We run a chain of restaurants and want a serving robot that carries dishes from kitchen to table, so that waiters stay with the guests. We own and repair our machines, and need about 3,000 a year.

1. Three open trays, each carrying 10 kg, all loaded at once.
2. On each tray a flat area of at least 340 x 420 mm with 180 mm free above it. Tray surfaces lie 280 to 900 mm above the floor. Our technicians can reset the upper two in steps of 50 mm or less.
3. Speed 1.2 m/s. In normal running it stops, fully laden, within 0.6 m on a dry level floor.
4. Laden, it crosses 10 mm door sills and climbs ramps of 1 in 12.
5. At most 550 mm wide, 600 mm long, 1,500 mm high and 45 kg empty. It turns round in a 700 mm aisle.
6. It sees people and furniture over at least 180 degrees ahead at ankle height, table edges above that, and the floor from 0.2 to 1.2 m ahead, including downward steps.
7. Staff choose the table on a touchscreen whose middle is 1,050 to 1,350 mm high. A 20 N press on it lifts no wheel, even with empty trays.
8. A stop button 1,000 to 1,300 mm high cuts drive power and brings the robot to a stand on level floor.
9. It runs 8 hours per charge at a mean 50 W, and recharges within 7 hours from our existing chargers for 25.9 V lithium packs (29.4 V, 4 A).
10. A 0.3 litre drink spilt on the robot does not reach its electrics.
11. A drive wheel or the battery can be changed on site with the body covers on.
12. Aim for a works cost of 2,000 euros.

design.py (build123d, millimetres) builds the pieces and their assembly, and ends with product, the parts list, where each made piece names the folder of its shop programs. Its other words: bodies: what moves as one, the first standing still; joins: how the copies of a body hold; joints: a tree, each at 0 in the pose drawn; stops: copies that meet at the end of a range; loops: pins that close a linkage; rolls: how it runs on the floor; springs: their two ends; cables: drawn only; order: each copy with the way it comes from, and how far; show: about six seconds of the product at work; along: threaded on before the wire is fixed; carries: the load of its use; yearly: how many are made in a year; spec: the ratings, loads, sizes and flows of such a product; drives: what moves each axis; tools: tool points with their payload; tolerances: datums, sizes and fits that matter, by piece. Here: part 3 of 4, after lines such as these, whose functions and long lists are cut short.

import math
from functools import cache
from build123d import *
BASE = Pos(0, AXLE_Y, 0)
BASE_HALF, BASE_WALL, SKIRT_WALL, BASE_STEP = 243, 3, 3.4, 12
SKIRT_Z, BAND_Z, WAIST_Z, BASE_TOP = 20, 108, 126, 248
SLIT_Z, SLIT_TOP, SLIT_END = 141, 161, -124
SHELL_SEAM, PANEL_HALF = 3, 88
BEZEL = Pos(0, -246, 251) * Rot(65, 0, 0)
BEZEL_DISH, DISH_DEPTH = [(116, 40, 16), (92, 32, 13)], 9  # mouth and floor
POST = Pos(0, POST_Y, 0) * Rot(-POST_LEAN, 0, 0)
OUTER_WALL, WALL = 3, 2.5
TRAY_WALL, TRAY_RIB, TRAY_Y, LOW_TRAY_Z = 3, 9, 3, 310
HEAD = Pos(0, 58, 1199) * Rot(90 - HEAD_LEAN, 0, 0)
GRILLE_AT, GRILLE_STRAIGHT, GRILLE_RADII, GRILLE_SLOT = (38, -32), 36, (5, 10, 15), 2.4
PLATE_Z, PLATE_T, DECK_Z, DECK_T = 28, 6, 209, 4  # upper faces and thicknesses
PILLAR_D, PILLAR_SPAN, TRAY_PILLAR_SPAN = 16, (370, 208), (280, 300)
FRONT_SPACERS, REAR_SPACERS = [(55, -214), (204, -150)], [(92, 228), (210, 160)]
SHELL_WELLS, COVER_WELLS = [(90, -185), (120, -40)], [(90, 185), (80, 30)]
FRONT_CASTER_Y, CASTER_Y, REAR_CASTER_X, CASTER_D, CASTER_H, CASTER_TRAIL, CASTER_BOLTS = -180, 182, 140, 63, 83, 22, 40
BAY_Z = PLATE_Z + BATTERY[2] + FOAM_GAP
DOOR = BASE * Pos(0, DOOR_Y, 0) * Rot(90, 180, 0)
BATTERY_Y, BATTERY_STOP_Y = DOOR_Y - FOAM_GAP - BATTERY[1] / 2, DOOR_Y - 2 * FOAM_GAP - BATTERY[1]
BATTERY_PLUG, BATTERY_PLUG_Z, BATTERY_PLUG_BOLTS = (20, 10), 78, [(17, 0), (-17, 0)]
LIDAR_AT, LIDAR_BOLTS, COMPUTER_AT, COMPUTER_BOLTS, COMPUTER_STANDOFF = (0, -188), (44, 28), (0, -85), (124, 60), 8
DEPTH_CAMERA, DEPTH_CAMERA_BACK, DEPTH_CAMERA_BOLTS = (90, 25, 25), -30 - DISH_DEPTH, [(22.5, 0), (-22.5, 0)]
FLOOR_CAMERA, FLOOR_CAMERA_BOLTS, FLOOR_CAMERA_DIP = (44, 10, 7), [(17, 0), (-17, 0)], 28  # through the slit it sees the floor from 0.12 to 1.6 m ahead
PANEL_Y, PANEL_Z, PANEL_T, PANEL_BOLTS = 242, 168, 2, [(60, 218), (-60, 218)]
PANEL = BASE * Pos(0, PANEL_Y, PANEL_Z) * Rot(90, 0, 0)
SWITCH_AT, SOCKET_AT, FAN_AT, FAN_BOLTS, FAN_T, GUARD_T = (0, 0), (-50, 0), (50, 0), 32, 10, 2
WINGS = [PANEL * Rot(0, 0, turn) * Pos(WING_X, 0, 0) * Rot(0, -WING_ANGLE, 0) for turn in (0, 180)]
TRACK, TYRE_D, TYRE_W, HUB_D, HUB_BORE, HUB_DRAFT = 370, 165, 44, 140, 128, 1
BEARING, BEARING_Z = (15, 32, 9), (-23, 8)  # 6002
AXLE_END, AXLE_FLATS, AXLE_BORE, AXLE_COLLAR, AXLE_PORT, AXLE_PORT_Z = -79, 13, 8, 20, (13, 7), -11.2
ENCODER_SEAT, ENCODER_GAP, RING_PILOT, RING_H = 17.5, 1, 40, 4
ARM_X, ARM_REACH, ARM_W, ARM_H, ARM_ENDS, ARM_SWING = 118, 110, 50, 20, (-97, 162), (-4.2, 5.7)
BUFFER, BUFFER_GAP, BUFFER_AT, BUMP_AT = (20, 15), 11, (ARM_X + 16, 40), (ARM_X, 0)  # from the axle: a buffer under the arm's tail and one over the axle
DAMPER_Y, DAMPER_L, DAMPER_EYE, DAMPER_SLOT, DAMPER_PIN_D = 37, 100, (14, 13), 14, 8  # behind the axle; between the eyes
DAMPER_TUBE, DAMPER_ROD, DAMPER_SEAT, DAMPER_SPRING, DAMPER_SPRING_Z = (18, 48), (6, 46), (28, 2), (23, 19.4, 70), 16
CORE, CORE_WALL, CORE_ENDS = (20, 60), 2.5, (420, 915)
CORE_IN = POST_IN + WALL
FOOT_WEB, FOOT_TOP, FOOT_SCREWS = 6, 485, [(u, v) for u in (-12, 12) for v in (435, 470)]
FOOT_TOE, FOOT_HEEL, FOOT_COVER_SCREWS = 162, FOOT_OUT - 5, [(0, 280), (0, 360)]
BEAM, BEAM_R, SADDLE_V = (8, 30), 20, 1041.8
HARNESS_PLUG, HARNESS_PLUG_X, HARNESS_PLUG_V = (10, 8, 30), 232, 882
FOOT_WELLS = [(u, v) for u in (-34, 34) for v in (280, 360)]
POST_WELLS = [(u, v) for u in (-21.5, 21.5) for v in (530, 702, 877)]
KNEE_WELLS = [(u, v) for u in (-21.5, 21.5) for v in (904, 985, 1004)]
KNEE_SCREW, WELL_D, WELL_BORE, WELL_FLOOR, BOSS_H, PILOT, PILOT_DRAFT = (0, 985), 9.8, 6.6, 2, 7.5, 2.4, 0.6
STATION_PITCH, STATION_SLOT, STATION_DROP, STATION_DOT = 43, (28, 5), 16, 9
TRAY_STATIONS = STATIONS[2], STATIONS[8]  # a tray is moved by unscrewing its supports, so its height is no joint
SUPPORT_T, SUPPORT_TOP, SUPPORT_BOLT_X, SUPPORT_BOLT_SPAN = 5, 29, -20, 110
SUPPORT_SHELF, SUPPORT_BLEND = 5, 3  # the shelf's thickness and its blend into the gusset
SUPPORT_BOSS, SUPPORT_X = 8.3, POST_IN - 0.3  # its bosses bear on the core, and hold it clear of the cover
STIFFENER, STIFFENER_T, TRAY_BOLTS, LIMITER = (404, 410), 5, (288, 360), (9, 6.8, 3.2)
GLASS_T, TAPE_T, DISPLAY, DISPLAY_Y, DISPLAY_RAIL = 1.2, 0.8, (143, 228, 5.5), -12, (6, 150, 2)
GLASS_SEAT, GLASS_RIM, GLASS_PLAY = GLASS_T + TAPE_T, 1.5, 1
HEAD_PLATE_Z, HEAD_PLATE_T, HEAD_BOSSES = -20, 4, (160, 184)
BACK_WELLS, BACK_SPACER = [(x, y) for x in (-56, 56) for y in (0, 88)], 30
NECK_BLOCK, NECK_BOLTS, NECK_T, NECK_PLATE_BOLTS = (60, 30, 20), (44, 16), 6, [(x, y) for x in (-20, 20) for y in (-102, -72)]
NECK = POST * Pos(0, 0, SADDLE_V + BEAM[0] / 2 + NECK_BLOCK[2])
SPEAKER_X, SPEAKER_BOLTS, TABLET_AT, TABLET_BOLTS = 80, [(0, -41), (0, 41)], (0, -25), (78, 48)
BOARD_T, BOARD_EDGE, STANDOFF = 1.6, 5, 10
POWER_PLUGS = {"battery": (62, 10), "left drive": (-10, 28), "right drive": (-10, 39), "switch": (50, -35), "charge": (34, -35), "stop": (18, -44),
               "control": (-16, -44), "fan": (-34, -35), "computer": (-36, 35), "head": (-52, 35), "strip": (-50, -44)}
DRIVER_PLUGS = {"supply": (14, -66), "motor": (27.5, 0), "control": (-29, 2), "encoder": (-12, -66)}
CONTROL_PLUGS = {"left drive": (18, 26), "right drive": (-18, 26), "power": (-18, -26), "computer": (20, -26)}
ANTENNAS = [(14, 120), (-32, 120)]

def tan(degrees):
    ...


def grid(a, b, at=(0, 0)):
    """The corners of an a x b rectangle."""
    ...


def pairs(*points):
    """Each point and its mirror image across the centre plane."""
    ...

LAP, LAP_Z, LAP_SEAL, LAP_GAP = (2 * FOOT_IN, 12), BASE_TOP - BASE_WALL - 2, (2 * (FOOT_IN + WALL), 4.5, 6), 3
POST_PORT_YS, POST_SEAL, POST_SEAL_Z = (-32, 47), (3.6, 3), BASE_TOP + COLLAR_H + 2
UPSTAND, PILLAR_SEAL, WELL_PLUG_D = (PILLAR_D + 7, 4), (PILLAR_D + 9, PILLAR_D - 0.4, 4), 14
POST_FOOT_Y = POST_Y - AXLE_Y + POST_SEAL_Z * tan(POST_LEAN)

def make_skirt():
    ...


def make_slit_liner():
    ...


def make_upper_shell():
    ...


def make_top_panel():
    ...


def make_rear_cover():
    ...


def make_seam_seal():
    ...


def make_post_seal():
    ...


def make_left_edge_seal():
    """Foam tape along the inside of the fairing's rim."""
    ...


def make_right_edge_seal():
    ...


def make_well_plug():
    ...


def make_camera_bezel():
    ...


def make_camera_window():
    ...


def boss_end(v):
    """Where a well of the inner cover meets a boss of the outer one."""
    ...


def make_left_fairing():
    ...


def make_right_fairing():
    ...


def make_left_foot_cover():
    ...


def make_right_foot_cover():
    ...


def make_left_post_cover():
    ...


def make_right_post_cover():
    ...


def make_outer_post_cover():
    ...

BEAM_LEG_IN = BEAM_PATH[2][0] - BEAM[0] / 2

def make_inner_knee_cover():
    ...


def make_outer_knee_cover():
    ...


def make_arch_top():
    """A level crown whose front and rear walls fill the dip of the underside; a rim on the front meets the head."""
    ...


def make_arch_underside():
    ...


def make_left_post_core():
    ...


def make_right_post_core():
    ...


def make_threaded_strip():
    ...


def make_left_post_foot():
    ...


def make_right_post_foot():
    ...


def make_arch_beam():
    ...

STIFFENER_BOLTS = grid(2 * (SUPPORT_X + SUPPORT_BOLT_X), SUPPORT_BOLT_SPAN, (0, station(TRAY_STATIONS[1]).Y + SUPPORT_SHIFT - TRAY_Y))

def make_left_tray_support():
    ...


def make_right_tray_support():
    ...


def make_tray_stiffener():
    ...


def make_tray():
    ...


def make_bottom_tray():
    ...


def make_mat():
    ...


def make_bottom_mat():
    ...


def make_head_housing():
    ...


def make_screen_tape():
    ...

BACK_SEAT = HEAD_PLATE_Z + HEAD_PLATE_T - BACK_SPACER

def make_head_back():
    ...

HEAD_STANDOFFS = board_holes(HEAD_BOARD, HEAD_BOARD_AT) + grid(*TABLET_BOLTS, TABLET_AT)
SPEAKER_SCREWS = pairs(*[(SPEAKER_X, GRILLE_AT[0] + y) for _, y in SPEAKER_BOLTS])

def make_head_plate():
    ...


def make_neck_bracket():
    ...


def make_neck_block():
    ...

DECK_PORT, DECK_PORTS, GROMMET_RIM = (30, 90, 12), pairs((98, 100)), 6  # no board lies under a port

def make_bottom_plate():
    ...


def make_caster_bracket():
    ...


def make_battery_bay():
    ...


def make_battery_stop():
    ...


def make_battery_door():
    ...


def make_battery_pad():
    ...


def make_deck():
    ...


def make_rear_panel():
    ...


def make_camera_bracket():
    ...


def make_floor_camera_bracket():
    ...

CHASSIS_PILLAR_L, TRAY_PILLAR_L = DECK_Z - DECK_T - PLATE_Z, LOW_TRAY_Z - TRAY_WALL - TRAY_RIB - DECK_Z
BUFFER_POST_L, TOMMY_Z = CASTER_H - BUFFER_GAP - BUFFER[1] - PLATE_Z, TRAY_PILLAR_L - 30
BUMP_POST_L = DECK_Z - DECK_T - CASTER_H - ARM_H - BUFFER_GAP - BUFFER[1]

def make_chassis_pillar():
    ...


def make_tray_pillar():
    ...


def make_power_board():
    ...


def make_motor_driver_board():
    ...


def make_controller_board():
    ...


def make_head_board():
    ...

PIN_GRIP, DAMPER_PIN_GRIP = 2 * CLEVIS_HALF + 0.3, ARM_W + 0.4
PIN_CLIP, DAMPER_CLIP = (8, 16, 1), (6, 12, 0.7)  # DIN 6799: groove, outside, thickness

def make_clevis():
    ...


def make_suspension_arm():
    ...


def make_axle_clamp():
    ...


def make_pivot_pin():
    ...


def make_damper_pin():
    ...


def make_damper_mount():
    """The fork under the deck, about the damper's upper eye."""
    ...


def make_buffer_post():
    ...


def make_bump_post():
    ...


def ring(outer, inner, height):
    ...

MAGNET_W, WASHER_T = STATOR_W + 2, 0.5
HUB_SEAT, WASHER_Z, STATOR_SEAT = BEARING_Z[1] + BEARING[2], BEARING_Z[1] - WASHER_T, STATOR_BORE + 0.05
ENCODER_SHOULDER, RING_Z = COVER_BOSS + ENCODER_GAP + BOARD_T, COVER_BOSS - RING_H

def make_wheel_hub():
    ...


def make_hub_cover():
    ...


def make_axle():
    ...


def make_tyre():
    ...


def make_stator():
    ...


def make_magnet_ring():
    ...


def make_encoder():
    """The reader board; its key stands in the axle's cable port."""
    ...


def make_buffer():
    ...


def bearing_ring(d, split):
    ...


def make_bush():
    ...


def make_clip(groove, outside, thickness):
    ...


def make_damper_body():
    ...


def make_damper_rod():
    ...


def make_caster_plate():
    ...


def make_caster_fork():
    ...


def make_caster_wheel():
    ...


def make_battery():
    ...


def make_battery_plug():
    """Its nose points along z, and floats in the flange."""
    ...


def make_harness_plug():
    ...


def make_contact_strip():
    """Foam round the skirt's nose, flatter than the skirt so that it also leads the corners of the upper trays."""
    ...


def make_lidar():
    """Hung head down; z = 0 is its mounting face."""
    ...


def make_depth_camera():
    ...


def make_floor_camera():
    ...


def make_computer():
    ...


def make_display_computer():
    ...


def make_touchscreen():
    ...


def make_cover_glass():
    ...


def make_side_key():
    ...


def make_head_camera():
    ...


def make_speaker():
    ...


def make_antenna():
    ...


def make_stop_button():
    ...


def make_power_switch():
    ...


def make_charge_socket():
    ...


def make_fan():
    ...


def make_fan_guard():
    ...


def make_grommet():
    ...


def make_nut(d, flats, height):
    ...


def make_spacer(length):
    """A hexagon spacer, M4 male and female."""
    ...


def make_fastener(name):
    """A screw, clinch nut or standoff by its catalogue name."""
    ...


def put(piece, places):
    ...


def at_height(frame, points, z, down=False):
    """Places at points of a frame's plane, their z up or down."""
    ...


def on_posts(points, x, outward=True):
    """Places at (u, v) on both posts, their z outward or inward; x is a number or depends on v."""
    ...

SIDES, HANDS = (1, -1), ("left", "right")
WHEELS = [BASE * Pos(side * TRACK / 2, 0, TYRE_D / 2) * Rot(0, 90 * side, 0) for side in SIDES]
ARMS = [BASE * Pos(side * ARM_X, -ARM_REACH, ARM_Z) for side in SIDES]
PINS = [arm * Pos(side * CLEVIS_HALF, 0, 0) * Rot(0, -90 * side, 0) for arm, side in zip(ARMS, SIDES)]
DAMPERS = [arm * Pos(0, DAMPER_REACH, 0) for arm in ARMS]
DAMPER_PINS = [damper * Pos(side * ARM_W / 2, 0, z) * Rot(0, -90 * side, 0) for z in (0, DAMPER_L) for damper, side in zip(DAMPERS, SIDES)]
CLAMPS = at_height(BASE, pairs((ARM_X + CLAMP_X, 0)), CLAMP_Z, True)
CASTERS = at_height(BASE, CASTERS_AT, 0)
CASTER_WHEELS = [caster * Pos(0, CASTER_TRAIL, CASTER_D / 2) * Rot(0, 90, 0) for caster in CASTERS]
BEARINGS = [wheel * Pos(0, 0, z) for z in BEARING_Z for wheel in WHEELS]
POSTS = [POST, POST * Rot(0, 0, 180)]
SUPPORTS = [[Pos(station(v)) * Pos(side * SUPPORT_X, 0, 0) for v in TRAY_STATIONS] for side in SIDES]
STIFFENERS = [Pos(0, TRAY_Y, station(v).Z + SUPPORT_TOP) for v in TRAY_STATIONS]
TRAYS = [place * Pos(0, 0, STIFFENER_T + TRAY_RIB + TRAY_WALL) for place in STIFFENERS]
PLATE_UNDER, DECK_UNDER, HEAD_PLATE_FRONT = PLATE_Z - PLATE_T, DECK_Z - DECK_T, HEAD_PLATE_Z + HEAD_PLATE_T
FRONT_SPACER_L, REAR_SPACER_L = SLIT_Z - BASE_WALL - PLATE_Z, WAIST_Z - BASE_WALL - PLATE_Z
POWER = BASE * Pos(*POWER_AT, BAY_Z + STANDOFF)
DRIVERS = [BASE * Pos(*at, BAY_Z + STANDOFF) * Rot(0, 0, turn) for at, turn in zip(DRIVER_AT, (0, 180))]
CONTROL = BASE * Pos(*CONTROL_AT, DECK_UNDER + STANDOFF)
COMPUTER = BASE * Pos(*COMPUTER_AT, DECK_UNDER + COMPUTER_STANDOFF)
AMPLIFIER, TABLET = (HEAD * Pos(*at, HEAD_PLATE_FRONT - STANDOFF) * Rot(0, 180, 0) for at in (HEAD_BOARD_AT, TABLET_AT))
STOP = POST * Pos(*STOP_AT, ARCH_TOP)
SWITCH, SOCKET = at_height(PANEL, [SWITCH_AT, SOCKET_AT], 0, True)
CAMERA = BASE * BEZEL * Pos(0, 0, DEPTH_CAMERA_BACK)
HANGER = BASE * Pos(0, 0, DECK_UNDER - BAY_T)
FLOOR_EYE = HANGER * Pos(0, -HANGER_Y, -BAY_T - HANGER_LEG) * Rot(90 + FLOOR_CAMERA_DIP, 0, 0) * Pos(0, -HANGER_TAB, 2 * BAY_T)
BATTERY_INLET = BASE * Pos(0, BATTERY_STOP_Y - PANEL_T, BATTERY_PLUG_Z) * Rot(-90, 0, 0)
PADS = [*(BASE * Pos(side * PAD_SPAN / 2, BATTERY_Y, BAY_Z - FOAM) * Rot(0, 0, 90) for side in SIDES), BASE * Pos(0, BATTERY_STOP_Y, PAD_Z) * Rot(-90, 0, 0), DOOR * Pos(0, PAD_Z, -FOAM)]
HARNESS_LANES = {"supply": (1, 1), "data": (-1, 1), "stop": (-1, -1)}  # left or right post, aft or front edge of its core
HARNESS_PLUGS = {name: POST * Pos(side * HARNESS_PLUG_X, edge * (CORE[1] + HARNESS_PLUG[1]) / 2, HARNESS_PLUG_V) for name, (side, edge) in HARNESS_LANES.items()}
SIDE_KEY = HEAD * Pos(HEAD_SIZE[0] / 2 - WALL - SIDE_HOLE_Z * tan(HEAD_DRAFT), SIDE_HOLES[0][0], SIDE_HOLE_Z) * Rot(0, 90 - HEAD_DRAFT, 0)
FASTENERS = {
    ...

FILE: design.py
    "Cover screw": ("TAPPING 2.9x9.5", on_posts(FOOT_WELLS + POST_WELLS + KNEE_WELLS, lambda v: boss_end(v) - WELL_FLOOR, False)),
    "Foot cover screw": ("ISO7380 M3x8", on_posts(FOOT_COVER_SCREWS, FOOT_HEEL - FOOT_WEB - WELL_FLOOR, False)),
    "Knee screw": ("ISO7380 M3x10", on_posts([KNEE_SCREW], BEAM_LEG_IN - WELL_FLOOR, False)),
    "Shell screw": ("ISO7380 M4x10", at_height(BASE, pairs(*SHELL_WELLS, *COVER_WELLS), DECK_Z + BASE_WALL)),
    "Support screw, nylon patch": ("ISO7380 M5x16", on_posts([(0, v - drop) for v in TRAY_STATIONS for drop in (0, STATION_PITCH)], SUPPORT_X - SUPPORT_T, False)),
    "Stiffener nut": ("CLINCH M5", [p for s in STIFFENERS for p in at_height(s, STIFFENER_BOLTS, STIFFENER_T)]),
    "Stiffener screw": ("ISO7380 M5x16", [p for s in STIFFENERS for p in at_height(s, STIFFENER_BOLTS, -SUPPORT_SHELF, True)]),
    "Tray screw": ("TAPPING 2.9x13", [p for s in STIFFENERS for p in at_height(s, grid(*TRAY_BOLTS), 0, True)]),
    "Bottom tray screw": ("ISO7380 M6x16", at_height(BASE, grid(*TRAY_PILLAR_SPAN), DECK_Z + TRAY_PILLAR_L + LIMITER[2])),
    "Neck screw, thread lock": ("ISO10642 M4x35", at_height(POST, grid(*NECK_BOLTS), SADDLE_V - BEAM[0] / 2, True)),
    "Bracket screw, thread lock": ("ISO7380 M4x10", at_height(HEAD, NECK_PLATE_BOLTS, HEAD_PLATE_FRONT)),
    "Head standoff": ("STANDOFF M3x10", at_height(HEAD, HEAD_STANDOFFS, HEAD_PLATE_FRONT, True)),
    "Back standoff": (f"STANDOFF M4x{BACK_SPACER}", at_height(HEAD, BACK_WELLS, HEAD_PLATE_FRONT, True)),
    "Speaker nut": ("CLINCH M3", at_height(HEAD, SPEAKER_SCREWS, HEAD_PLATE_FRONT)),
    "Speaker screw": ("ISO7380 M3x8", at_height(HEAD, SPEAKER_SCREWS, HEAD_PLATE_Z - 2, True)),
    "Head board screw": ("ISO7380 M3x6", at_height(HEAD, HEAD_STANDOFFS, HEAD_PLATE_FRONT - STANDOFF - BOARD_T, True)),
    "Head plate screw": ("TAPPING 2.9x13", at_height(HEAD, grid(*HEAD_BOSSES), HEAD_PLATE_Z, True)),
    "Back screw": ("ISO7380 M4x10", at_height(HEAD, BACK_WELLS, BACK_SEAT - WALL, True)),
}


def fitted(name):
    size, places = FASTENERS[name]
    return put(make_fastener(size), places)


if __name__ == "__main__":
    assembly = Compound(children=[
        BASE * Pos(0, 0, PLATE_UNDER) * make_bottom_plate(),  # Bottom plate-1
        *put(make_caster_bracket(), at_height(BASE, pairs((REAR_CASTER_X, 0)), PLATE_Z)),  # Caster bracket
        *put(make_caster_plate(), CASTERS),  # Caster plate
        *put(make_caster_fork(), CASTERS),  # Caster fork
        *put(make_caster_wheel(), CASTER_WHEELS),  # Caster wheel
        *put(make_clevis(), ARMS),  # Clevis
        *put(make_suspension_arm(), ARMS),  # Suspension arm
        *put(make_bush(), [arm * Rot(0, 90 * side, 0) * Pos(0, 0, ARM_W / 2) for side in SIDES for arm in ARMS]),  # Pivot bush
        *put(make_pivot_pin(), PINS),  # Pivot pin

        *put(make_clip(*PIN_CLIP), [place * Pos(0, 0, PIN_GRIP) * Rot(0, 0, 90 + 90 * side) for place, side in zip(PINS, SIDES)]),  # Pivot clip
        *put(make_axle_clamp(), CLAMPS),  # Axle clamp
        *put(make_buffer_post(), at_height(BASE, pairs(BUFFER_AT), PLATE_Z)),  # Buffer post
        *put(make_bump_post(), at_height(BASE, pairs(BUMP_AT), DECK_UNDER, True)),  # Bump post
        *put(make_buffer(), at_height(BASE, pairs(BUFFER_AT), PLATE_Z + BUFFER_POST_L) + at_height(BASE, pairs(BUMP_AT), DECK_UNDER - BUMP_POST_L, True)),  # Buffer
        *put(make_damper_body(), DAMPERS),  # Damper body
        *put(make_damper_rod(), DAMPERS),  # Damper rod
        *put(ring(*DAMPER_SPRING), [damper * Pos(0, 0, DAMPER_SPRING_Z) for damper in DAMPERS]),  # Damper spring
        *put(make_damper_mount(), [damper * Pos(0, 0, DAMPER_L) for damper in DAMPERS]),  # Damper mount
        *put(make_damper_pin(), DAMPER_PINS),  # Damper pin
        *put(make_clip(*DAMPER_CLIP), [place * Pos(0, 0, DAMPER_PIN_GRIP) * Rot(0, 0, -90) for place in DAMPER_PINS]),  # Damper clip
        *put(make_axle(), WHEELS),  # Axle
        *put(make_stator(), WHEELS),  # Motor stator
        *put(make_magnet_ring(), WHEELS),  # Motor rotor
        *put(make_wheel_hub(), WHEELS),  # Wheel hub
        *put(make_hub_cover(), WHEELS),  # Hub cover
        *put(make_tyre(), WHEELS),  # Tyre
        *put(bearing_ring(BEARING[0], 20.4), BEARINGS),  # Bearing inner ring
        *put(bearing_ring(BEARING[1], 20.6), BEARINGS),  # Bearing outer ring
        *put(ring(20, 15.2, WASHER_T), [wheel * Pos(0, 0, WASHER_Z) for wheel in WHEELS]),  # Wave washer
        *put(ring(54, RING_PILOT + 0.06, RING_H), [wheel * Pos(0, 0, RING_Z) for wheel in WHEELS]),  # Encoder ring
        *put(make_encoder(), [wheel * Pos(0, 0, ENCODER_SHOULDER - BOARD_T) for wheel in WHEELS]),  # Encoder
        BASE * Pos(0, 0, BAY_Z) * make_battery_bay(),  # Battery bay-1
        *put(make_battery_pad(), PADS),  # Battery pad
        BASE * Pos(0, BATTERY_Y, PLATE_Z) * make_battery(),  # Battery-1
        BASE * Pos(0, 0, PLATE_Z) * make_battery_stop(),  # Battery stop-1
        BATTERY_INLET * make_battery_plug(),  # Battery plug-1
        DOOR * make_battery_door(),  # Battery door-1
        POWER * make_power_board(),  # Power board-1
        *put(make_motor_driver_board(), DRIVERS),  # Motor driver board
        *put(make_chassis_pillar(), at_height(BASE, grid(*PILLAR_SPAN), PLATE_Z)),  # Chassis pillar
        *put(make_spacer(FRONT_SPACER_L), at_height(BASE, pairs(*FRONT_SPACERS), PLATE_Z)),  # Front spacer
        *put(make_spacer(REAR_SPACER_L), at_height(BASE, pairs(*REAR_SPACERS), PLATE_Z)),  # Rear spacer
        BASE * make_skirt(),  # Skirt-1
        BASE * make_contact_strip(),  # Contact strip-1
        BASE * Pos(0, 0, SLIT_Z) * make_slit_liner(),  # Slit liner-1
        BASE * Pos(0, 0, DECK_UNDER) * make_deck(),  # Deck-1
        HANGER * Pos(*LIDAR_AT) * make_lidar(),  # Lidar-1
        HANGER * make_floor_camera_bracket(),  # Floor camera bracket-1
        FLOOR_EYE * make_floor_camera(),  # Floor camera-1
        BASE * Pos(0, 0, DECK_Z) * make_camera_bracket(),  # Camera bracket-1
        CAMERA * make_depth_camera(),  # Depth camera-1
        COMPUTER * make_computer(),  # Navigation computer-1
        CONTROL * make_controller_board(),  # Controller board-1
        PANEL * make_rear_panel(),  # Rear panel-1
        STOP * make_stop_button(),  # Stop button-1
        STOP * Pos(0, 0, -OUTER_WALL) * Rot(180, 0, 0) * make_nut(22, 27, 5),  # Stop button nut-1
        SWITCH * make_power_switch(),  # Power switch-1
        SOCKET * make_charge_socket(),  # Charge socket-1
        PANEL * Pos(*SOCKET_AT, PANEL_T) * make_nut(8, 13, 4),  # Socket nut-1
        PANEL * Pos(*FAN_AT, PANEL_T) * make_fan(),  # Fan-1
        PANEL * Pos(*FAN_AT, PANEL_T + FAN_T) * make_fan_guard(),  # Fan guard-1
        *put(make_grommet(), at_height(BASE, DECK_PORTS, DECK_UNDER)),  # Grommet
        BASE * make_upper_shell(),  # Upper shell-1
        BASE * make_rear_cover(),  # Rear cover-1
        BASE * Pos(0, 0, BASE_TOP) * make_top_panel(),  # Top panel-1
        BASE * Pos(0, SHELL_SEAM + LAP_SEAL[1] / 2, LAP_Z) * make_seam_seal(),  # Seam seal-1
        BASE * make_left_edge_seal(),  # Left edge seal-1
        BASE * make_right_edge_seal(),  # Right edge seal-1
        *put(make_post_seal(), [BASE * Pos(0, POST_FOOT_Y, POST_SEAL_Z - POST_SEAL[1]) * Rot(0, 0, turn) for turn in (0, 180)]),  # Post seal
        *put(make_well_plug(), at_height(BASE, pairs(*SHELL_WELLS, *COVER_WELLS), BASE_TOP)),  # Well plug
        *put(ring(*PILLAR_SEAL), at_height(BASE, grid(*TRAY_PILLAR_SPAN), BASE_TOP + UPSTAND[1] - 0.6)),  # Pillar seal
        BASE * BEZEL * make_camera_bezel(),  # Camera bezel-1
        BASE * BEZEL * Pos(0, 0, -DISH_DEPTH - WALL - 1.5) * make_camera_window(),  # Camera window-1
        BASE * make_left_post_foot(),  # Left post foot-1
        BASE * make_right_post_foot(),  # Right post foot-1
        POST * make_left_post_core(),  # Left post core-1
        POST * make_right_post_core(),  # Right post core-1
        *put(make_threaded_strip(), [post * Pos(CORE_IN + CORE_WALL, 0, 0) for post in POSTS]),  # Threaded strip
        POST * make_arch_beam(),  # Arch beam-1
        *put(make_harness_plug(), HARNESS_PLUGS.values()),  # Harness plug
        BASE * make_left_fairing(),  # Left fairing-1
        BASE * make_right_fairing(),  # Right fairing-1
        POST * make_left_foot_cover(),  # Left foot cover-1
        POST * make_right_foot_cover(),  # Right foot cover-1
        POST * make_left_post_cover(),  # Left post cover-1
        POST * make_right_post_cover(),  # Right post cover-1
        *put(make_outer_post_cover(), POSTS),  # Outer post cover
        *put(make_inner_knee_cover(), POSTS),  # Inner knee cover
        *put(make_outer_knee_cover(), POSTS),  # Outer knee cover
        POST * make_arch_top(),  # Arch top-1
        POST * make_arch_underside(),  # Arch underside-1
        *put(make_left_tray_support(), SUPPORTS[0]),  # Left tray support
        *put(make_right_tray_support(), SUPPORTS[1]),  # Right tray support
        *put(make_tray_stiffener(), STIFFENERS),  # Tray stiffener
        *put(make_tray(), TRAYS),  # Tray
        *put(make_mat(), TRAYS),  # Mat
        *put(make_tray_pillar(), at_height(BASE, grid(*TRAY_PILLAR_SPAN), DECK_Z)),  # Tray pillar
        BASE * Pos(0, 0, LOW_TRAY_Z) * make_bottom_tray(),  # Bottom tray-1
        *put(ring(*LIMITER), at_height(BASE, grid(*TRAY_PILLAR_SPAN), DECK_Z + TRAY_PILLAR_L)),  # Tray sleeve
        BASE * Pos(0, 0, LOW_TRAY_Z) * make_bottom_mat(),  # Bottom mat-1
        NECK * Pos(0, 0, -NECK_BLOCK[2]) * make_neck_block(),  # Neck block-1
        NECK * make_neck_bracket(),  # Neck bracket-1
        HEAD * Pos(0, 0, HEAD_PLATE_Z) * make_head_plate(),  # Head plate-1
        HEAD * make_head_housing(),  # Head housing-1
        HEAD * make_head_back(),  # Head back-1
        HEAD * Pos(0, 0, -GLASS_SEAT) * make_screen_tape(),  # Screen tape-1
        HEAD * Pos(0, 0, -GLASS_T) * make_cover_glass(),  # Cover glass-1
        SIDE_KEY * make_side_key(),  # Side key-1
        HEAD * make_touchscreen(),  # Touchscreen-1
        HEAD * make_head_camera(),  # Head camera-1
        AMPLIFIER * make_head_board(),  # Head board-1
        TABLET * make_display_computer(),  # Display computer-1
        *put(make_speaker(), [HEAD * Pos(side * SPEAKER_X, GRILLE_AT[0], HEAD_PLATE_Z) * Rot(0, 0, 90 - 90 * side) for side in SIDES]),  # Speaker
        *put(make_antenna(), at_height(HEAD, ANTENNAS, -GLASS_SEAT - WALL)),  # Antenna
        *fitted("Caster screw, thread lock"),  # Caster screw, thread lock
        *fitted("Caster bracket screw, thread lock"),  # Caster bracket screw, thread lock
        *fitted("Clevis nut"),  # Clevis nut
        *fitted("Clevis screw, thread lock"),  # Clevis screw, thread lock
        *fitted("Clamp screw, thread lock"),  # Clamp screw, thread lock
        *fitted("Hub screw, thread lock"),  # Hub screw, thread lock
        *fitted("Bay screw, thread lock"),  # Bay screw, thread lock
        *fitted("Bay nut"),  # Bay nut
        *fitted("Door screw"),  # Door screw
        *fitted("Plug screw"),  # Plug screw
        *fitted("Bay standoff"),  # Bay standoff
        *fitted("Base board screw"),  # Base board screw
        *fitted("Pillar screw, thread lock"),  # Pillar screw, thread lock
        *fitted("Buffer screw, thread lock"),  # Buffer screw, thread lock
        *fitted("Damper screw, thread lock"),  # Damper screw, thread lock
        *fitted("Skirt screw"),  # Skirt screw
        *fitted("Deck screw, thread lock"),  # Deck screw, thread lock
        *fitted("Deck nut"),  # Deck nut
        *fitted("Foot nut"),  # Foot nut
        *fitted("Deck standoff"),  # Deck standoff
        *fitted("Controller screw"),  # Controller screw
        *fitted("Computer standoff"),  # Computer standoff
        *fitted("Computer screw"),  # Computer screw
        *fitted("Lidar screw"),  # Lidar screw
        *fitted("Camera screw"),  # Camera screw
        *fitted("Panel screw"),  # Panel screw
        *fitted("Panel nut"),  # Panel nut
        *fitted("Fairing screw"),  # Fairing screw
        *fitted("Fan screw"),  # Fan screw
        *fitted("Guard screw"),  # Guard screw
        *fitted("Deck stud"),  # Deck stud
        *fitted("Foot screw, thread lock"),  # Foot screw, thread lock
        *fitted("Core screw, thread lock"),  # Core screw, thread lock
        *fitted("Beam screw, thread lock"),  # Beam screw, thread lock
        *fitted("Strip screw"),  # Strip screw
        *fitted("Arch screw"),  # Arch screw
        *fitted("Saddle screw"),  # Saddle screw
        *fitted("Cover screw"),  # Cover screw
        *fitted("Foot cover screw"),  # Foot cover screw
        *fitted("Knee screw"),  # Knee screw
        *fitted("Shell screw"),  # Shell screw
        *fitted("Support screw, nylon patch"),  # Support screw, nylon patch
        *fitted("Stiffener nut"),  # Stiffener nut
        *fitted("Stiffener screw"),  # Stiffener screw
        *fitted("Tray screw"),  # Tray screw
        *fitted("Bottom tray screw"),  # Bottom tray screw
        *fitted("Neck screw, thread lock"),  # Neck screw, thread lock
        *fitted("Bracket screw, thread lock"),  # Bracket screw, thread lock
        *fitted("Head standoff"),  # Head standoff
        *fitted("Back standoff"),  # Back standoff
        *fitted("Speaker nut"),  # Speaker nut
        *fitted("Speaker screw"),  # Speaker screw
        *fitted("Head board screw"),  # Head board screw
        *fitted("Head plate screw"),  # Head plate screw
        *fitted("Back screw"),  # Back screw
    ])


# ======== The product
UP, DOWN, FRONT, AFT = [0, 0, 1], [0, 0, -1], [0, -1, 0], [0, 1, 0]
GREY, DARK, BLACK, WHITE = "#4b4a49 plastic", "#353434 plastic", "#1c1c1d plastic", "#f1efec plastic"
ALUMINIUM, SHEET_ALUMINIUM, PROFILE, DIE_CAST, STEEL = "aluminium 6061-T6", "aluminium 5052-H32", "aluminium 6063-T6", "aluminium A380", "mild steel S235"


def point(frame, *at):
    return list((frame * Pos(*at)).position) if at else list(frame.position)


def way(frame, *towards):
    return list((frame * Pos(*towards)).position - frame.position)


def copies(name, count):
    return [f"{name}-{k + 1}" for k in range(count)]


def every(name, share=1, of=1):
    """The copies of a fastener, or one of several equal shares of them."""
    names = copies(name, len(FASTENERS[name][1]))
    return names[(share - 1) * len(names) // of:share * len(names) // of]


def step(names, source=None, travel=40):
    return {"put": [names] if isinstance(names, str) else names, **({"from": source, "travel": travel} if source else {})}


def moved_in(name, *path):
    return {"put": [name], "path": list(path)}


def group(name, steps, source, travel):
    """Builds a group aside and puts it in."""
    return [{"group": name, "steps": steps}, step("@" + name, source, travel)]


def tapped(points, d, pitch, start, end, male=False):
    return [{"male": male, "d": d, "pitch": pitch, "from": [*p, start], "to": [*p, end]} for p in points]


def bought(name, material, finish, grams, threads=None):
    return {"bought": name, "material": material, "finish": finish, "grams": grams, **({"threads": threads} if threads else {})}


def spacer(length):
    return bought(f"hexagon spacer M4 x {length}, male and female", "aluminium", "aluminium", round(0.15 * length),
                  tapped([(0, 0)], 4, 0.7, 0, -6, True) + tapped([(0, 0)], 4, 0.7, length, length - 10))


MADE = [
    ("PC-ABS", GREY, ["Skirt"]),
    ("ABS", GREY, ["Camera bezel"]),
    ("PC-ABS", GREY, ["Upper shell"]),
    ("PC-ABS", DARK, ["Rear cover"]),
    ("ABS", DARK, ["Left foot cover", "Right foot cover", "Left post cover", "Right post cover", "Inner knee cover", "Arch underside"]),
    ("PC-ABS", WHITE, ["Left fairing", "Right fairing", "Outer post cover", "Outer knee cover", "Arch top", "Head back"]),
    ("PC-ABS", BLACK, ["Tray", "Bottom tray"]),
    ("PC-ABS", "#6b686c paint", ["Head housing"]),
    ("ABS", "#2a2a2a plastic", ["Top panel"]),
    ("ABS", "#080808 plastic", ["Slit liner"]),
    ("acrylic", "#0e1118 plastic", ["Camera window"]),
    ("silicone", "black rubber", ["Mat", "Bottom mat"]),
    ("rubber NR", "grey rubber", ["Tyre"]),
    ("foam", "black foam", ["Battery pad", "Seam seal", "Post seal", "Screen tape"]),
    (ALUMINIUM, "aluminium", ["Chassis pillar", "Suspension arm", "Axle clamp", "Buffer post", "Bump post", "Damper mount", "Neck block", "Arch beam", "Head plate"]),
    (ALUMINIUM, "black anodised aluminium", ["Bottom plate", "Tray pillar", "Tray stiffener"]),
    (SHEET_ALUMINIUM, "aluminium", ["Deck"]),
    (PROFILE, "aluminium", ["Left post core", "Right post core", "Clevis"]),
    (DIE_CAST, "aluminium", ["Left post foot", "Right post foot", "Wheel hub", "Hub cover"]),
    (DIE_CAST, "black paint", ["Left tray support", "Right tray support"]),
    (STEEL, "zinc steel", ["Caster bracket", "Neck bracket", "Threaded strip"]),
    ("steel DC01", "zinc steel", ["Battery bay", "Battery stop", "Camera bracket", "Floor camera bracket"]),
    ("steel DC01", "#4b4a49 paint", ["Rear panel", "Battery door"]),
    ("steel C45", "steel", ["Axle"]),
    ("stainless steel 303", "stainless steel", ["Pivot pin"]),
    ("FR4", "green plastic", ["Power board", "Motor driver board", "Controller board", "Head board"]),
]
MOTOR = "frameless outer-rotor brushless hub motor 24 V 150 W, 5 N m, 12 N m peak, 0.64 N m/A, with Hall sensors"
ENCODER = "magnetic ring encoder, 4096 counts, 5 V, open collector"
CASTER = "swivel plate castor 63 mm, double ball race, elastic polyurethane tread 75 Shore A, 300 N"
DAMPER = "hydraulic coil-over damper with ball eyes, 114 long, 33 stroke, 2.3 N s/mm; spring 1.8 x 23, free length 100, 1.1 N/mm"
FOAM_TAPE = "self-adhesive closed-cell foam sealing tape 8 x 4, cut to length"
STOP_BUTTON = "emergency stop button 22 mm, latching, 2 NC contacts, 24 V 3 A"
BOUGHT = {
    "Motor stator": bought(MOTOR, "steel", "copper", 950),
    "Motor rotor": bought(MOTOR, "steel", "steel", 430),
    "Encoder": bought(ENCODER, "FR4", "green plastic", 10),
    "Encoder ring": bought(ENCODER, "ferrite", "dark grey plastic", 18),
    "Bearing inner ring": {"bought": "BEARING 6002"},
    "Bearing outer ring": {"bought": "BEARING 6002"},
    "Wave washer": bought("wave washer 15.2 x 20 x 0.25, 1.5 high when free", "spring steel", "blackened steel", 0.3),
    "Caster plate": bought(CASTER, "steel", "zinc steel", 95),
    "Caster fork": bought(CASTER, "steel", "zinc steel", 100),
    "Caster wheel": bought(CASTER, "TPU", "grey plastic", 75),
    "Pivot bush": bought("flanged polymer plain bush 10 x 12 x 12", "acetal (POM)", "grey plastic", 1),
    "Pivot clip": {"bought": "DIN6799 8"},
    "Damper pin": bought("headed clevis pin 8 h9 x 54, grooved for a DIN 6799 clip", "steel", "zinc steel", 22),
    "Damper clip": {"bought": "DIN6799 6"},
    "Damper body": bought(DAMPER, "aluminium", "black anodised aluminium", 38),
    "Damper rod": bought(DAMPER, "steel", "chrome", 28),
    "Damper spring": bought(DAMPER, "spring steel", "zinc steel", 16),
    **dict.fromkeys(("Left edge seal", "Right edge seal"), bought(FOAM_TAPE, "foam", "black foam", 1.3)),
    "Well plug": bought("rubber blanking plug for a 10.5 mm hole", "silicone", "black rubber", 0.8),
    "Buffer": bought("rubber buffer 20 x 15 with M6 x 10 stud", "rubber NR", "black rubber", 11, tapped([(0, 0)], 6, 1, 0, -10, True)),
    "Pillar seal": bought("V-ring seal for a 16 mm shaft", "rubber NBR", "black rubber", 1),
    "Tray sleeve": bought("knurled compression limiter sleeve 9 x 6.8 x 3.2", "steel", "zinc steel", 0.6),
    "Battery": bought("lithium-ion battery pack 7S 25.9 V 20 Ah with protection board and thermistor", "PVC", "#1f6fd0 plastic", 3800),
    "Battery plug": bought("floating blind-mate power connector, 2 poles, 60 A", "PA6", "black plastic", 14, tapped(BATTERY_PLUG_BOLTS, 3, 0.5, 0, -5)),
    "Harness plug": bought("latching wire-to-wire connector, 4 poles, 5 A, keyed, plug and socket", "PA6", "black plastic", 3),
    "Front spacer": spacer(FRONT_SPACER_L),
    "Rear spacer": spacer(REAR_SPACER_L),
    "Contact strip": bought("foam safety bumper moulded to outline, 48 high, with two contact films and four leads, trips within 10 mm", "foam", "black foam", 200),
    "Lidar": bought("2D time-of-flight lidar, 25 m, 5 V 2 W", "PC", "black plastic", 170, tapped(grid(*LIDAR_BOLTS), 3, 0.5, 0, -6)),
    "Depth camera": bought("stereo depth camera, USB 5 V 2 W", "aluminium", "dark grey paint", 75, tapped(DEPTH_CAMERA_BOLTS, 3, 0.5, 0, 5.5)),
    "Floor camera": bought("time-of-flight depth camera, 100 x 45 degrees, USB 5 V 1 W", "aluminium", "black paint", 8, tapped(FLOOR_CAMERA_BOLTS, 3, 0.5, 0, 5.5)),
    "Navigation computer": bought("fanless embedded computer with inertial unit, 12 V 12 W", "aluminium", "black paint", 380),
    "Display computer": bought("Android single-board computer with Wi-Fi and heat sink, 12 V 5 W", "FR4", "green plastic", 60),
    "Touchscreen": bought("10.1 inch touchscreen LCD module 1280 x 800, 3 W", "glass", "#9db8ee plastic", 300),
    "Cover glass": bought("toughened cover glass 178 x 272 x 1.2", "glass", "clear", 142),
    "Side key": bought("self-adhesive membrane key 12 x 12", "PET", "#6b686c plastic", 0.5),
    "Head camera": bought("camera and light sensor module, USB 5 V 0.5 W", "PC", "#232a3c plastic", 4),
    "Speaker": bought("box speaker 8 ohm 3 W", "ABS", "black plastic", 35),
    "Antenna": bought("self-adhesive Wi-Fi antenna 40 x 12", "FR4", "black plastic", 1),
    "Stop button": bought(STOP_BUTTON, "PA6", "red plastic", 45, tapped([(0, 0)], 22, 1, 0, -16, True)),
    "Stop button nut": bought("panel nut M22 x 1", "PA6", "black plastic", 2, tapped([(0, 0)], 22, 1, 0, 5)),
    "Power switch": {"bought": "SWITCH rocker"},
    "Charge socket": bought("DC jack 5.5 x 2.1, panel socket with break contact, 30 V 5 A", "PA6", "black plastic", 4, tapped([(0, 0)], 8, 1, 0, -8, True)),
    "Fan guard": bought("plastic finger guard 40 x 40", "PA6", "black plastic", 2),
    "Grommet": bought("oval cable grommet 90 x 30 with raised rim, for 4 mm sheet", "rubber EPDM", "black rubber", 9),
    "Socket nut": {"bought": "ISO4035 M8x1"},
    "Fan": bought("fan 40 x 10, 12 V 1 W, with threaded inserts", "PBT-GF30", "black plastic", 16, tapped(grid(FAN_BOLTS, FAN_BOLTS), 3, 0.5, 0, 10)),
}


def wheel_steps(k):
    """One hub wheel, built round its axle."""
    out, inward = [SIDES[k - 1], 0, 0], [-SIDES[k - 1], 0, 0]
    return [step(f"Axle-{k}"), step(f"Motor stator-{k}", out), step(f"Encoder-{k}", inward, 80),
            *group(f"cover {k}", [step(f"Hub cover-{k}"), step([f"Bearing inner ring-{k}", f"Bearing outer ring-{k}"], out), step(f"Encoder ring-{k}", out)], inward, 80),
            step(f"Wave washer-{k}", out),
            *group(f"hub {k}", [step(f"Wheel hub-{k}"), step([f"Bearing inner ring-{k + 2}", f"Bearing outer ring-{k + 2}"], inward, 60),
                                step(f"Motor rotor-{k}", inward, 60), step(f"Tyre-{k}", out, 60)], out, 80),
            step(every("Hub screw, thread lock", k, 2), inward)]


def caster_steps(n):
    return [step([f"Caster {part}-{n}" for part in ("plate", "fork", "wheel")], DOWN, 100), step(every("Caster screw, thread lock", n, 4), DOWN, 100)]


def rocker_steps(k):
    """One side's arm with its front caster and damper, and its rear caster. The damper's mount is screwed to the deck from above, once that is on."""
    out = [SIDES[k - 1], 0, 0]
    arm = [step(f"Suspension arm-{k}"), step(f"Pivot bush-{k}", [1, 0, 0]), step(f"Pivot bush-{k + 2}", [-1, 0, 0]), *caster_steps(k),
           step([f"Damper {part}-{k}" for part in ("body", "rod", "spring")], UP), step(f"Damper pin-{k}", out, 70), step(f"Damper clip-{k}", AFT),
           step(f"Damper mount-{k}", UP), step(f"Damper pin-{k + 2}", out, 70), step(f"Damper clip-{k + 2}", AFT)]
    return [*group(f"arm {k}", arm, UP, 120), step(f"Pivot pin-{k}", out, 150), step(f"Pivot clip-{k}", UP),
            *group(f"rear caster {k}", [step(f"Caster bracket-{k}"), *caster_steps(k + 2)], UP, 100)]


def drive_steps(k):
    """A wheel goes in and comes out from below, with all covers on."""
    return [*group(f"wheel {k}", wheel_steps(k), DOWN, 170), step(f"Axle clamp-{k}", DOWN, 80), step(every("Clamp screw, thread lock", k, 2), DOWN, 90)]


def bay_steps():
    """The battery's stop and bay, and the power boards, which are plugged from above before the deck goes on."""
    stop = [step("Battery stop-1"), step("Battery plug-1", FRONT), step(every("Plug screw") + ["Battery pad-3"], AFT)]
    bay = [step("Battery bay-1"), step(every("Bay nut"), FRONT, 20), step(every("Bay standoff"), DOWN), step(copies("Battery pad", 2), DOWN, 90),
           step(["Power board-1", *copies("Motor driver board", 2)], UP), step(every("Base board screw"), UP)]
    screws = every("Bay screw, thread lock")
    return [*group("battery stop", stop, UP, 90), step(screws[4:], UP, 90), *group("bay", bay, UP, 100), step(screws[:4], UP, 100)]


def post_steps(k):
    hand, side = HANDS[k - 1].title(), SIDES[k - 1]
    return group(f"post {k}", [step(f"{hand} post core-1"), step(f"Threaded strip-{k}", way(POST, 0, 0, 1), 470), step(every("Strip screw", k, 2), [-side, 0, 0]),
                               step(f"{hand} post foot-1", way(POST, 0, 0, -1), 90), step(every("Core screw, thread lock", k, 2), [side, 0, 0])], UP, 120)


def cover_steps(k):
    hand, side = HANDS[k - 1].title(), SIDES[k - 1]
    return [{"group": f"foot cover {k}", "steps": [step(f"{hand} foot cover-1"), step(f"Post seal-{k}", DOWN)]},
            moved_in(f"@foot cover {k}", way(POST, -side, 0, 16), [-40 * side, 0, 0], [0, 0, 45], [0, 400, 0]),
            *[moved_in(name, [-40 * side, 0, 0], [0, 0, rise], [0, 400, 0]) for name, rise in ((f"{hand} post cover-1", 1), (f"Inner knee cover-{k}", -9))],
            *group(f"fairing {k}", [step(f"{hand} fairing-1"), step(f"{hand} edge seal-1", [-side, 0, 0], 170)], [side, 0, 0], 170),
            *[step(name, [side, 0, 0], 170) for name in (f"Outer post cover-{k}", f"Outer knee cover-{k}")],
            step(every("Cover screw", k, 2) + every("Foot cover screw", k, 2) + [f"Knee screw-{k}"], [-side, 0, 0]), step(every("Fairing screw", k, 2), way(WINGS[k - 1], 0, 0, -1))]


def tray_steps(k):
    tray = [step(f"Tray stiffener-{k}"), step(every("Stiffener nut", k, 2), UP), step(f"Tray-{k}", UP), step(every("Tray screw", k, 2), DOWN)]
    return [*[s for n, side in enumerate(SIDES) for s in (step(f"{HANDS[n].title()} tray support-{k}", [-side, 0, 0]), step(every("Support screw, nylon patch", k + 2 * n, 4), [-side, 0, 0], 100))],
            {"group": f"tray {k}", "steps": tray}, moved_in(f"@tray {k}", [0, 0, 5], [0, -600, 0]),
            *(moved_in(screw, [0, 0, -50], [0, -600, 0]) for screw in every("Stiffener screw", k, 2))]


def head_steps():
    ahead, behind = way(HEAD, 0, 0, 1), way(HEAD, 0, 0, -1)
    face = [step("Head housing-1"), *group("screen", [step("Cover glass-1"), step("Screen tape-1", behind), step("Touchscreen-1", behind)], ahead, 40),
            step(["Head camera-1", *copies("Antenna", 2)], behind, 80), step("Side key-1", way(SIDE_KEY, 0, 0, -1), 20)]
    return [step("Head plate-1"), step(every("Head standoff") + every("Back standoff") + every("Speaker nut"), ahead), step("Neck bracket-1", behind),
            step(every("Bracket screw, thread lock"), ahead), step(["Head board-1", "Display computer-1", *copies("Speaker", 2)], behind),
            step(every("Head board screw") + every("Speaker screw"), behind), *group("face", face, ahead, 80), step(every("Head plate screw"), behind, 60)]


def arch_steps():
    """The head's bracket enters the arch through its front wall, and is screwed to the beam from below."""
    below = way(POST, 0, 0, -1)
    return [step("Arch top-1"), step("Stop button-1", way(POST, 0, 0, 1), 60), step("Stop button nut-1", below, 60),
            *group("head", head_steps(), way(POST, 0, -1, 0), 120), step("Neck block-1", below, 60), step("Arch beam-1", below, 90),
            step(every("Neck screw, thread lock"), below, 60), step("Arch underside-1", below, 320), step(every("Arch screw") + every("Saddle screw"), below, 60)]


def deck_steps():
    camera = [step("Camera bracket-1"), step("Depth camera-1", way(CAMERA, 0, 0, 1)), step(every("Camera screw", 1, 2), way(CAMERA, 0, 0, -1), 15)]
    floor = [step("Floor camera bracket-1"), step("Floor camera-1", way(FLOOR_EYE, 0, 0, 1)), step(every("Camera screw", 2, 2), way(FLOOR_EYE, 0, 0, -1), 15)]
    panel = [step("Rear panel-1"), *[step(every("Panel nut", k, 2), way(wing, 0, 0, 1)) for k, wing in enumerate(WINGS, 1)], step(["Power switch-1", "Charge socket-1"], AFT, 60),
             step(["Socket nut-1", "Fan-1"], FRONT, 60), step(every("Fan screw"), AFT), step("Fan guard-1", FRONT), step(every("Guard screw"), FRONT)]
    return [step("Deck-1"), step(every("Deck nut") + every("Foot nut") + every("Deck stud") + every("Deck standoff") + every("Computer standoff"), DOWN),
            step(copies("Bump post", 2), DOWN), step(every("Buffer screw, thread lock", 2, 2), UP), step(["Buffer-3", "Buffer-4"], DOWN),
            *group("floor camera", floor, DOWN, 40), step("Lidar-1", DOWN, 60), *group("camera", camera, UP, 40),
            step(every("Lidar screw"), UP), step(["Navigation computer-1", "Controller board-1"], UP), step(every("Computer screw") + every("Controller screw"), UP),
            *group("panel", panel, AFT, 70), step(every("Panel screw"), UP), step(copies("Grommet", 2), UP)]


# The arch is wired on the bench before its underside goes on. The leads from the base are tied along the bare cores, and meet it at the harness plugs before the post covers close
ORDER = [
    step("Bottom plate-1"), step(every("Clevis nut"), DOWN), step(copies("Clevis", 2) + copies("Buffer post", 2), UP, 80), step(every("Clevis screw, thread lock"), UP, 80),
    step(every("Buffer screw, thread lock", 1, 2), DOWN), step(copies("Buffer", 2), UP, 60), *bay_steps(), *rocker_steps(1), *rocker_steps(2), step(every("Caster bracket screw, thread lock"), DOWN),
    *drive_steps(1), *drive_steps(2),
    step(copies("Chassis pillar", 4) + copies("Front spacer", 4) + copies("Rear spacer", 4), UP, 160), step(every("Pillar screw, thread lock"), DOWN),
    *group("skirt", [step("Skirt-1"), step("Contact strip-1", FRONT)], UP, 220), moved_in("Slit liner-1", [0, -150, 0]), step(every("Skirt screw"), UP, 110),
    *group("deck", deck_steps(), UP, 120), step(every("Deck screw, thread lock") + every("Damper screw, thread lock"), UP),
    *post_steps(1), *post_steps(2), step(every("Foot screw, thread lock"), UP), step(copies("Harness plug", 2), AFT), step("Harness plug-3", FRONT),
    {"group": "shell", "steps": [step("Upper shell-1"), step("Seam seal-1", UP), *group("bezel", [step("Camera bezel-1"), step("Camera window-1", way(BEZEL, 0, 0, -1), 90)], way(BEZEL, 0, 0, 1), 90),
                                 step("Top panel-1", UP)]},
    moved_in("@shell", [0, -7, 0], [0, 0, 24], [0, -320, 0]), moved_in("Rear cover-1", [0, 0, 12], [0, 320, 0]), step(every("Shell screw"), UP, 60),
    step(copies("Well plug", 8), UP), step(copies("Tray pillar", 4), UP, 60), step(copies("Pillar seal", 4), UP, 60),
    *group("arch", arch_steps(), way(POST, 0, 0, 1), 110), step(every("Beam screw, thread lock", 1, 2), [1, 0, 0]), step(every("Beam screw, thread lock", 2, 2), [-1, 0, 0]),
    step("Head back-1", way(POST, 0, 1, 0), 140), step(every("Back screw"), way(HEAD, 0, 0, -1), 70),
    *cover_steps(1), *cover_steps(2), *tray_steps(1), *tray_steps(2),
    {"group": "bottom tray", "steps": [step("Bottom tray-1"), step(copies("Tray sleeve", 4), DOWN)]},
    moved_in("@bottom tray", [0, 0, 5], [0, -600, 0]), step(every("Bottom tray screw"), UP),
    *[moved_in(name, [0, 0, 20], [0, -600, 0]) for name in ("Mat-1", "Mat-2", "Bottom mat-1")],
    step("Battery-1", AFT, 240), *group("door", [step("Battery door-1"), step("Battery pad-4", FRONT)], AFT, 40), step(every("Door screw"), AFT),
]

PRESSED_IN = {"Clevis nut": "Bottom plate-1", "Bay nut": "Battery bay-1", "Bay standoff": "Battery bay-1", "Panel nut": "Rear panel-1", "Deck nut": "Deck-1", "Foot nut": "Deck-1",
              "Deck standoff": "Deck-1", "Computer standoff": "Deck-1", "Deck stud": "Deck-1", "Head standoff": "Head plate-1", "Back standoff": "Head plate-1", "Speaker nut": "Head plate-1"}
# "glue" is tape on the contact strip, cover glass, bezel, window, top panel, head camera, key, antennas, plugs, seals and pads, clear resin over the display's face, a bonding agent on the tyres
# and epoxy inside the hubs; "press" on a nut, stud or standoff is self-clinching; pads and seals are drawn at their free thickness
JOINS = [
    *[[copy, sheet, "press"] for name, sheet in PRESSED_IN.items() for copy in every(name)],
    *[join for k in (1, 2) for join in (
        [f"Motor stator-{k}", f"Axle-{k}", "press"], [f"Encoder-{k}", f"Axle-{k}", "glue"], [f"Encoder ring-{k}", f"Hub cover-{k}", "glue"],
        [f"Motor rotor-{k}", f"Wheel hub-{k}", "glue"], [f"Tyre-{k}", f"Wheel hub-{k}", "glue"],
        [f"Bearing outer ring-{k}", f"Hub cover-{k}", "press"], [f"Bearing outer ring-{k + 2}", f"Wheel hub-{k}", "press"],
        *[[f"Pivot bush-{n}", f"Suspension arm-{k}", "press"] for n in (k, k + 2)],
        *[[nut, f"Tray stiffener-{k}", "press"] for nut in every("Stiffener nut", k, 2)],
        [f"Mat-{k}", f"Tray-{k}", "rests"], [f"Antenna-{k}", "Head housing-1", "glue"], [f"Grommet-{k}", "Deck-1", "snap"])],
    *[[sleeve, "Bottom tray-1", "press"] for sleeve in copies("Tray sleeve", 4)],
    ["Bottom mat-1", "Bottom tray-1", "rests"], *[[pad, f"Battery {host}-1", "glue"] for pad, host in zip(copies("Battery pad", 4), ("bay", "bay", "stop", "door"))],
    ["Seam seal-1", "Upper shell-1", "glue"], *[[f"Pillar seal-{k}", f"Tray pillar-{k}", "press"] for k in (1, 2, 3, 4)],
    *[join for k, hand in enumerate(("Left", "Right"), 1) for join in ([f"Post seal-{k}", f"{hand} foot cover-1", "glue"], [f"{hand} edge seal-1", f"{hand} fairing-1", "glue"])],
    ["Contact strip-1", "Skirt-1", "glue"], ["Top panel-1", "Upper shell-1", "glue"], *[[name, "Upper shell-1" if k < 4 else "Rear cover-1", "press"] for k, name in enumerate(copies("Well plug", 8))],
    *[[f"Harness plug-{k}", f"{hand} post core-1", "glue"] for k, hand in enumerate(("Left", "Right", "Right"), 1)],
    ["Camera window-1", "Camera bezel-1", "glue"], ["Camera bezel-1", "Upper shell-1", "glue"], ["Power switch-1", "Rear panel-1", "snap"],
    ["Cover glass-1", "Screen tape-1", "glue"], ["Touchscreen-1", "Cover glass-1", "glue"], *[[name, "Head housing-1", "glue"] for name in ("Screen tape-1", "Head camera-1", "Side key-1")],
]

BODIES, JOINTS, LOOPS, SPRINGS = {"frame": ["Bottom plate-1"]}, [], [], []
for k, hand in enumerate(HANDS, 1):
    BODIES[f"{hand} arm"] = [f"{name}-{k}" for name in ("Suspension arm", "Axle clamp", "Axle", "Motor stator", "Encoder", "Wave washer", "Caster plate", "Damper pin", "Damper clip")] + every("Clamp screw, thread lock", k, 2)
    BODIES[f"{hand} arm"] += [f"{name}-{n}" for name in ("Pivot bush", "Bearing inner ring") for n in (k, k + 2)] + every("Caster screw, thread lock", k, 4)
    BODIES[f"{hand} wheel"] = [f"{name}-{k}" for name in ("Wheel hub", "Hub cover", "Tyre", "Motor rotor", "Encoder ring", "Bearing outer ring")]
    BODIES[f"{hand} wheel"] += [f"Bearing outer ring-{k + 2}", *every("Hub screw, thread lock", k, 2)]
    JOINTS += [{"name": f"{hand} suspension", "type": "hinge", "on": "frame", "moves": f"{hand} arm", "at": point(ARMS[k - 1]), "axis": [1, 0, 0],
                "range": list(ARM_SWING)},  # free from -4 to 5.3: a caster on a 12 mm sill takes -2.8, the foot of a 5 degree ramp -3.3, the wheel on the sill 5
               {"name": f"{hand} wheel", "type": "hinge", "on": f"{hand} arm", "moves": f"{hand} wheel", "at": point(WHEELS[k - 1]), "axis": [1, 0, 0]}]
    damper, tube, rod = DAMPERS[k - 1], f"{hand} damper body", f"{hand} damper rod"
    BODIES |= {tube: [f"Damper body-{k}", f"Damper spring-{k}"], rod: [f"Damper rod-{k}"]}
    JOINTS += [{"name": f"{hand} damper eye", "type": "hinge", "on": f"{hand} arm", "moves": tube, "at": point(damper), "axis": [1, 0, 0]},
               {"name": f"{hand} damper stroke", "type": "slide", "on": tube, "moves": rod, "at": point(damper, 0, 0, DAMPER_L / 2), "axis": UP}]
    LOOPS += [{"between": [rod, "frame"], "at": point(damper, 0, 0, DAMPER_L), "axis": [1, 0, 0]}]
    SPRINGS += [{"copy": f"Damper spring-{k}", "from": [tube, point(damper, 0, 0, DAMPER_SPRING_Z)], "to": [rod, point(damper, 0, 0, DAMPER_SPRING_Z + DAMPER_SPRING[2])]}]
for k, (caster, wheel, carrier) in enumerate(zip(CASTERS, CASTER_WHEELS, ("left arm", "right arm", "frame", "frame")), 1):
    BODIES |= {f"caster fork {k}": [f"Caster fork-{k}"], f"caster wheel {k}": [f"Caster wheel-{k}"]}
    JOINTS += [{"name": f"caster swivel {k}", "type": "hinge", "on": carrier, "moves": f"caster fork {k}", "at": point(caster, 0, 0, CASTER_H - 10), "axis": UP},
               {"name": f"caster wheel {k}", "type": "hinge", "on": f"caster fork {k}", "moves": f"caster wheel {k}", "at": point(wheel), "axis": [1, 0, 0]}]


def lead(d, corners, finish="black rubber", last="frame"):
    """A cable through corners, each rounded to 3.2 diameters; its last two corners and its end lie on the body named."""
    corners = [Vector(c) for c in corners]
    ways = [(b - a).normalized() for a, b in zip(corners, corners[1:])]
    through = [(corners[0], ways[0])]
    for corner, before, after in zip(corners[1:], ways, ways[1:]):
        reach = max(3.2 * d * tan(before.get_angle(after) / 2), 2)
        through += [(corner - before * reach, before), (corner + after * reach, after)]
    through.append((corners[-1], ways[-1]))
    return {"d": d, "finish": finish, "through": [["frame" if k < len(through) - 5 else last, list(at), list(heading)] for k, (at, heading) in enumerate(through)]}


def via(frame, *corners):
    return [point(frame, *c) for c in corners]


def plug(frame, at, rise):
    """From a plug on a board straight up."""
    return via(frame, (*at, BOARD_T), (*at, rise))


def motor_leads(k):
    """Three phases and the sensor cable of one wheel: a loop of slack, then through the hollow axle and its ports to stator and encoder."""
    side, z, arm = SIDES[k], TYRE_D / 2, f"{HANDS[k]} arm"
    drop, mouth, port = (side * x for x in (ARM_X - ARM_W / 2 - 8, TRACK / 2 + AXLE_END, TRACK / 2 + AXLE_PORT_Z + 3.5))
    phases = [lead(2.2, via(DRIVERS[k], (DRIVER_PLUGS["motor"][0], side * 3.5 * n, 4), (60 + 3 * n, side * 3.5 * n, 4))
                   + via(BASE, (drop, 2.3 * n, 128 - 3 * n), *[(x, 2.3 * n, z + 1) for x in (drop, mouth, port)], (port, 2.3 * n, z + 34)), last=arm) for n in (-1, 0, 1)]
    sensors = plug(DRIVERS[k], DRIVER_PLUGS["encoder"], 28) + via(BASE, (drop - 3 * side, -6, 146), (drop - 3 * side, 0, z - 1.8), (mouth, 0, z - 1.8), (port, 0, z - 1.8), (port - 2.4 * side, 0, z - 26))
    return [*phases, lead(2.5, sensors, "grey rubber", arm)]


def up_port(x, y, low, high):
    """Up through a port of the deck."""
    return via(BASE, (x, y, low), (x, y, high))


def harness(name, d, start, end, finish="black rubber"):
    """A lead from the base up the edge of a post's core to its plug, and one from there into the arch."""
    side, edge = HARNESS_LANES[name]
    post, arch = (via(POST, *[(side * x, edge * u, v) for x, u, v in corners]) for corners in (POST_WAY, ARCH_WAY))
    return [lead(d, start + post + via(HARNESS_PLUGS[name], (0, 0, 0)), finish), lead(d, via(HARNESS_PLUGS[name], (0, 0, HARNESS_PLUG[2])) + arch + end, finish)]


POST_WAY = [(220, 32, 228), (221, 32, 254), (223, 43, 273), (223, 43, 372), (223, 38, 388), (232, 34, 412)]
ARCH_WAY = [(232, 34, 932), (211, 22, 953), (203, 11.5, 972), (202.5, 11.5, 1058.5), (162, 11.5, 1066.8), (146, 21, 1070)]
NECK_WAY = [(124, 21, 1076), (76, 21, 1042), (10, 21, 1042), (10, 21, 1082), (10, -62, 1084)]

# Rails and their loads
#   25.9 V, battery, by its blind-mate plug and a 4 mm2 pair to the XT60 and 30 A fuse of the power board; the charge socket feeds it at 29.4 V 4 A through a 5 A fuse and a diode.
#     The charger's voltage holds the motor relay off, whatever the controller asks. The third core of the socket's lead brings its break contact to the controller,
#     which takes no job while a plug is in, live or dead.
#   Motor rail, 25.9 V, 30 A peak, from a 40 A relay. The first contact of the stop button feeds its coil, and precharges the rail through 100 ohm.
#     The controller reads the rail: it closes the relay only when the rail is charged, and drives no more if the rail fails to fall after a stop.
#     Each wheel: a 15 A fuse and a 1.5 mm2 pair with XT30 plugs to its driver board, then an MR30 plug and three 1.5 mm2 PTFE phases through the axle.
#     A phase carries 7.8 A at 5 N m and 19 A at 12 N m, for which the driver draws 15 A at full speed.
#   Switched rail, 25.9 V, 4 A fuse and the power switch: the converters and, behind a 1 A fuse, the stop button, Hall sensors and encoders.
#     The second contact of the stop button feeds each driver's gates and brake relay. When it opens, or power or controller fail, the relay falls back
#     and shorts the windings through two resistors of 0.82 ohm, which keep the braking to about 100 N, as the controller's own ramp of 1.5 m/s2 does.
#     There is no friction brake: unpowered, the robot can be pushed slowly.
#     The two films of the contact strip carry, one after the other, the coil current of a relay on the power board, fed through a resistor.
#     Pressed together they short the coil, and a broken lead starves it; either way the relay opens both circuits of the stop button.
#   12 V 3 A, converter: navigation computer, fan, and by the cable in the left post the head board and display computer.
#   5 V 1 A, converter: controller board, which talks to the navigation computer by a serial line.
#   The right post carries Ethernet between the two computers, and the four cores of the stop button.
#   Lidar, depth camera and floor camera hang on the navigation computer's USB; screen, camera, key and antennas on the display computer; speakers on the head board.
CABLES = [
    lead(7, via(BATTERY_INLET, (0, 0, -14), (0, 0, -60)) + via(BASE, (36, -146, 72), (88, -146, 114), (108, -92, 128), (108, -80, 180)) + plug(POWER, POWER_PLUGS["battery"], 62)[::-1], "red rubber"),
    *[lead(4, plug(POWER, POWER_PLUGS[f"{hand} drive"], 38) + plug(DRIVERS[k], DRIVER_PLUGS["supply"], 38)[::-1], "red rubber") for k, hand in enumerate(HANDS)],
    *motor_leads(0), *motor_leads(1),
    *[lead(3, plug(DRIVERS[k], DRIVER_PLUGS["control"], 48) + up_port(98 * side, 122, 166, 237) + plug(CONTROL, CONTROL_PLUGS[f"{hand} drive"], 22)[::-1], "grey rubber")
      for k, (hand, side) in enumerate(zip(HANDS, SIDES))],
    lead(3, plug(POWER, POWER_PLUGS["control"], 68) + up_port(-92, 82, 186, 237) + plug(CONTROL, CONTROL_PLUGS["power"], 22)[::-1]),
    lead(3, plug(CONTROL, CONTROL_PLUGS["computer"], 20) + via(BASE, (20, 20, 235), (20, -15, 220), (20, -40, 220)), "blue rubber"),
    lead(3, plug(POWER, POWER_PLUGS["computer"], 44) + up_port(-92, 68, 162, 228) + via(BASE, (-58, 46, 226), (-34, -10, 220), (-34, -40, 220))),
    lead(3, via(BASE, (0, -155, 184), (0, -141, 184), (-50, -141, 195), (-50, -232, 195), (-50, -232, 216), (-50, -130, 216)), "blue rubber"),
    lead(3, via(CAMERA, (37, 0, 0), (37, 0, -30)) + via(BASE, (37, -130, 221)), "blue rubber"),
    lead(3, via(FLOOR_EYE, (FLOOR_CAMERA[0] / 2, 0, 3.5), (50, 0, 3.5)) + via(BASE, (50, -232, 216), (50, -130, 216)), "blue rubber"),
    *[lead(3, plug(POWER, POWER_PLUGS[name], z - BAY_Z - STANDOFF) + via(BASE, (at[0], 140, z), (at[0], 172, PANEL_Z)) + via(PANEL, (*at, depth)), "red rubber")
      for name, z, at, depth in (("switch", 192, SWITCH_AT, 17.1), ("charge", 192, SOCKET_AT, 13))],
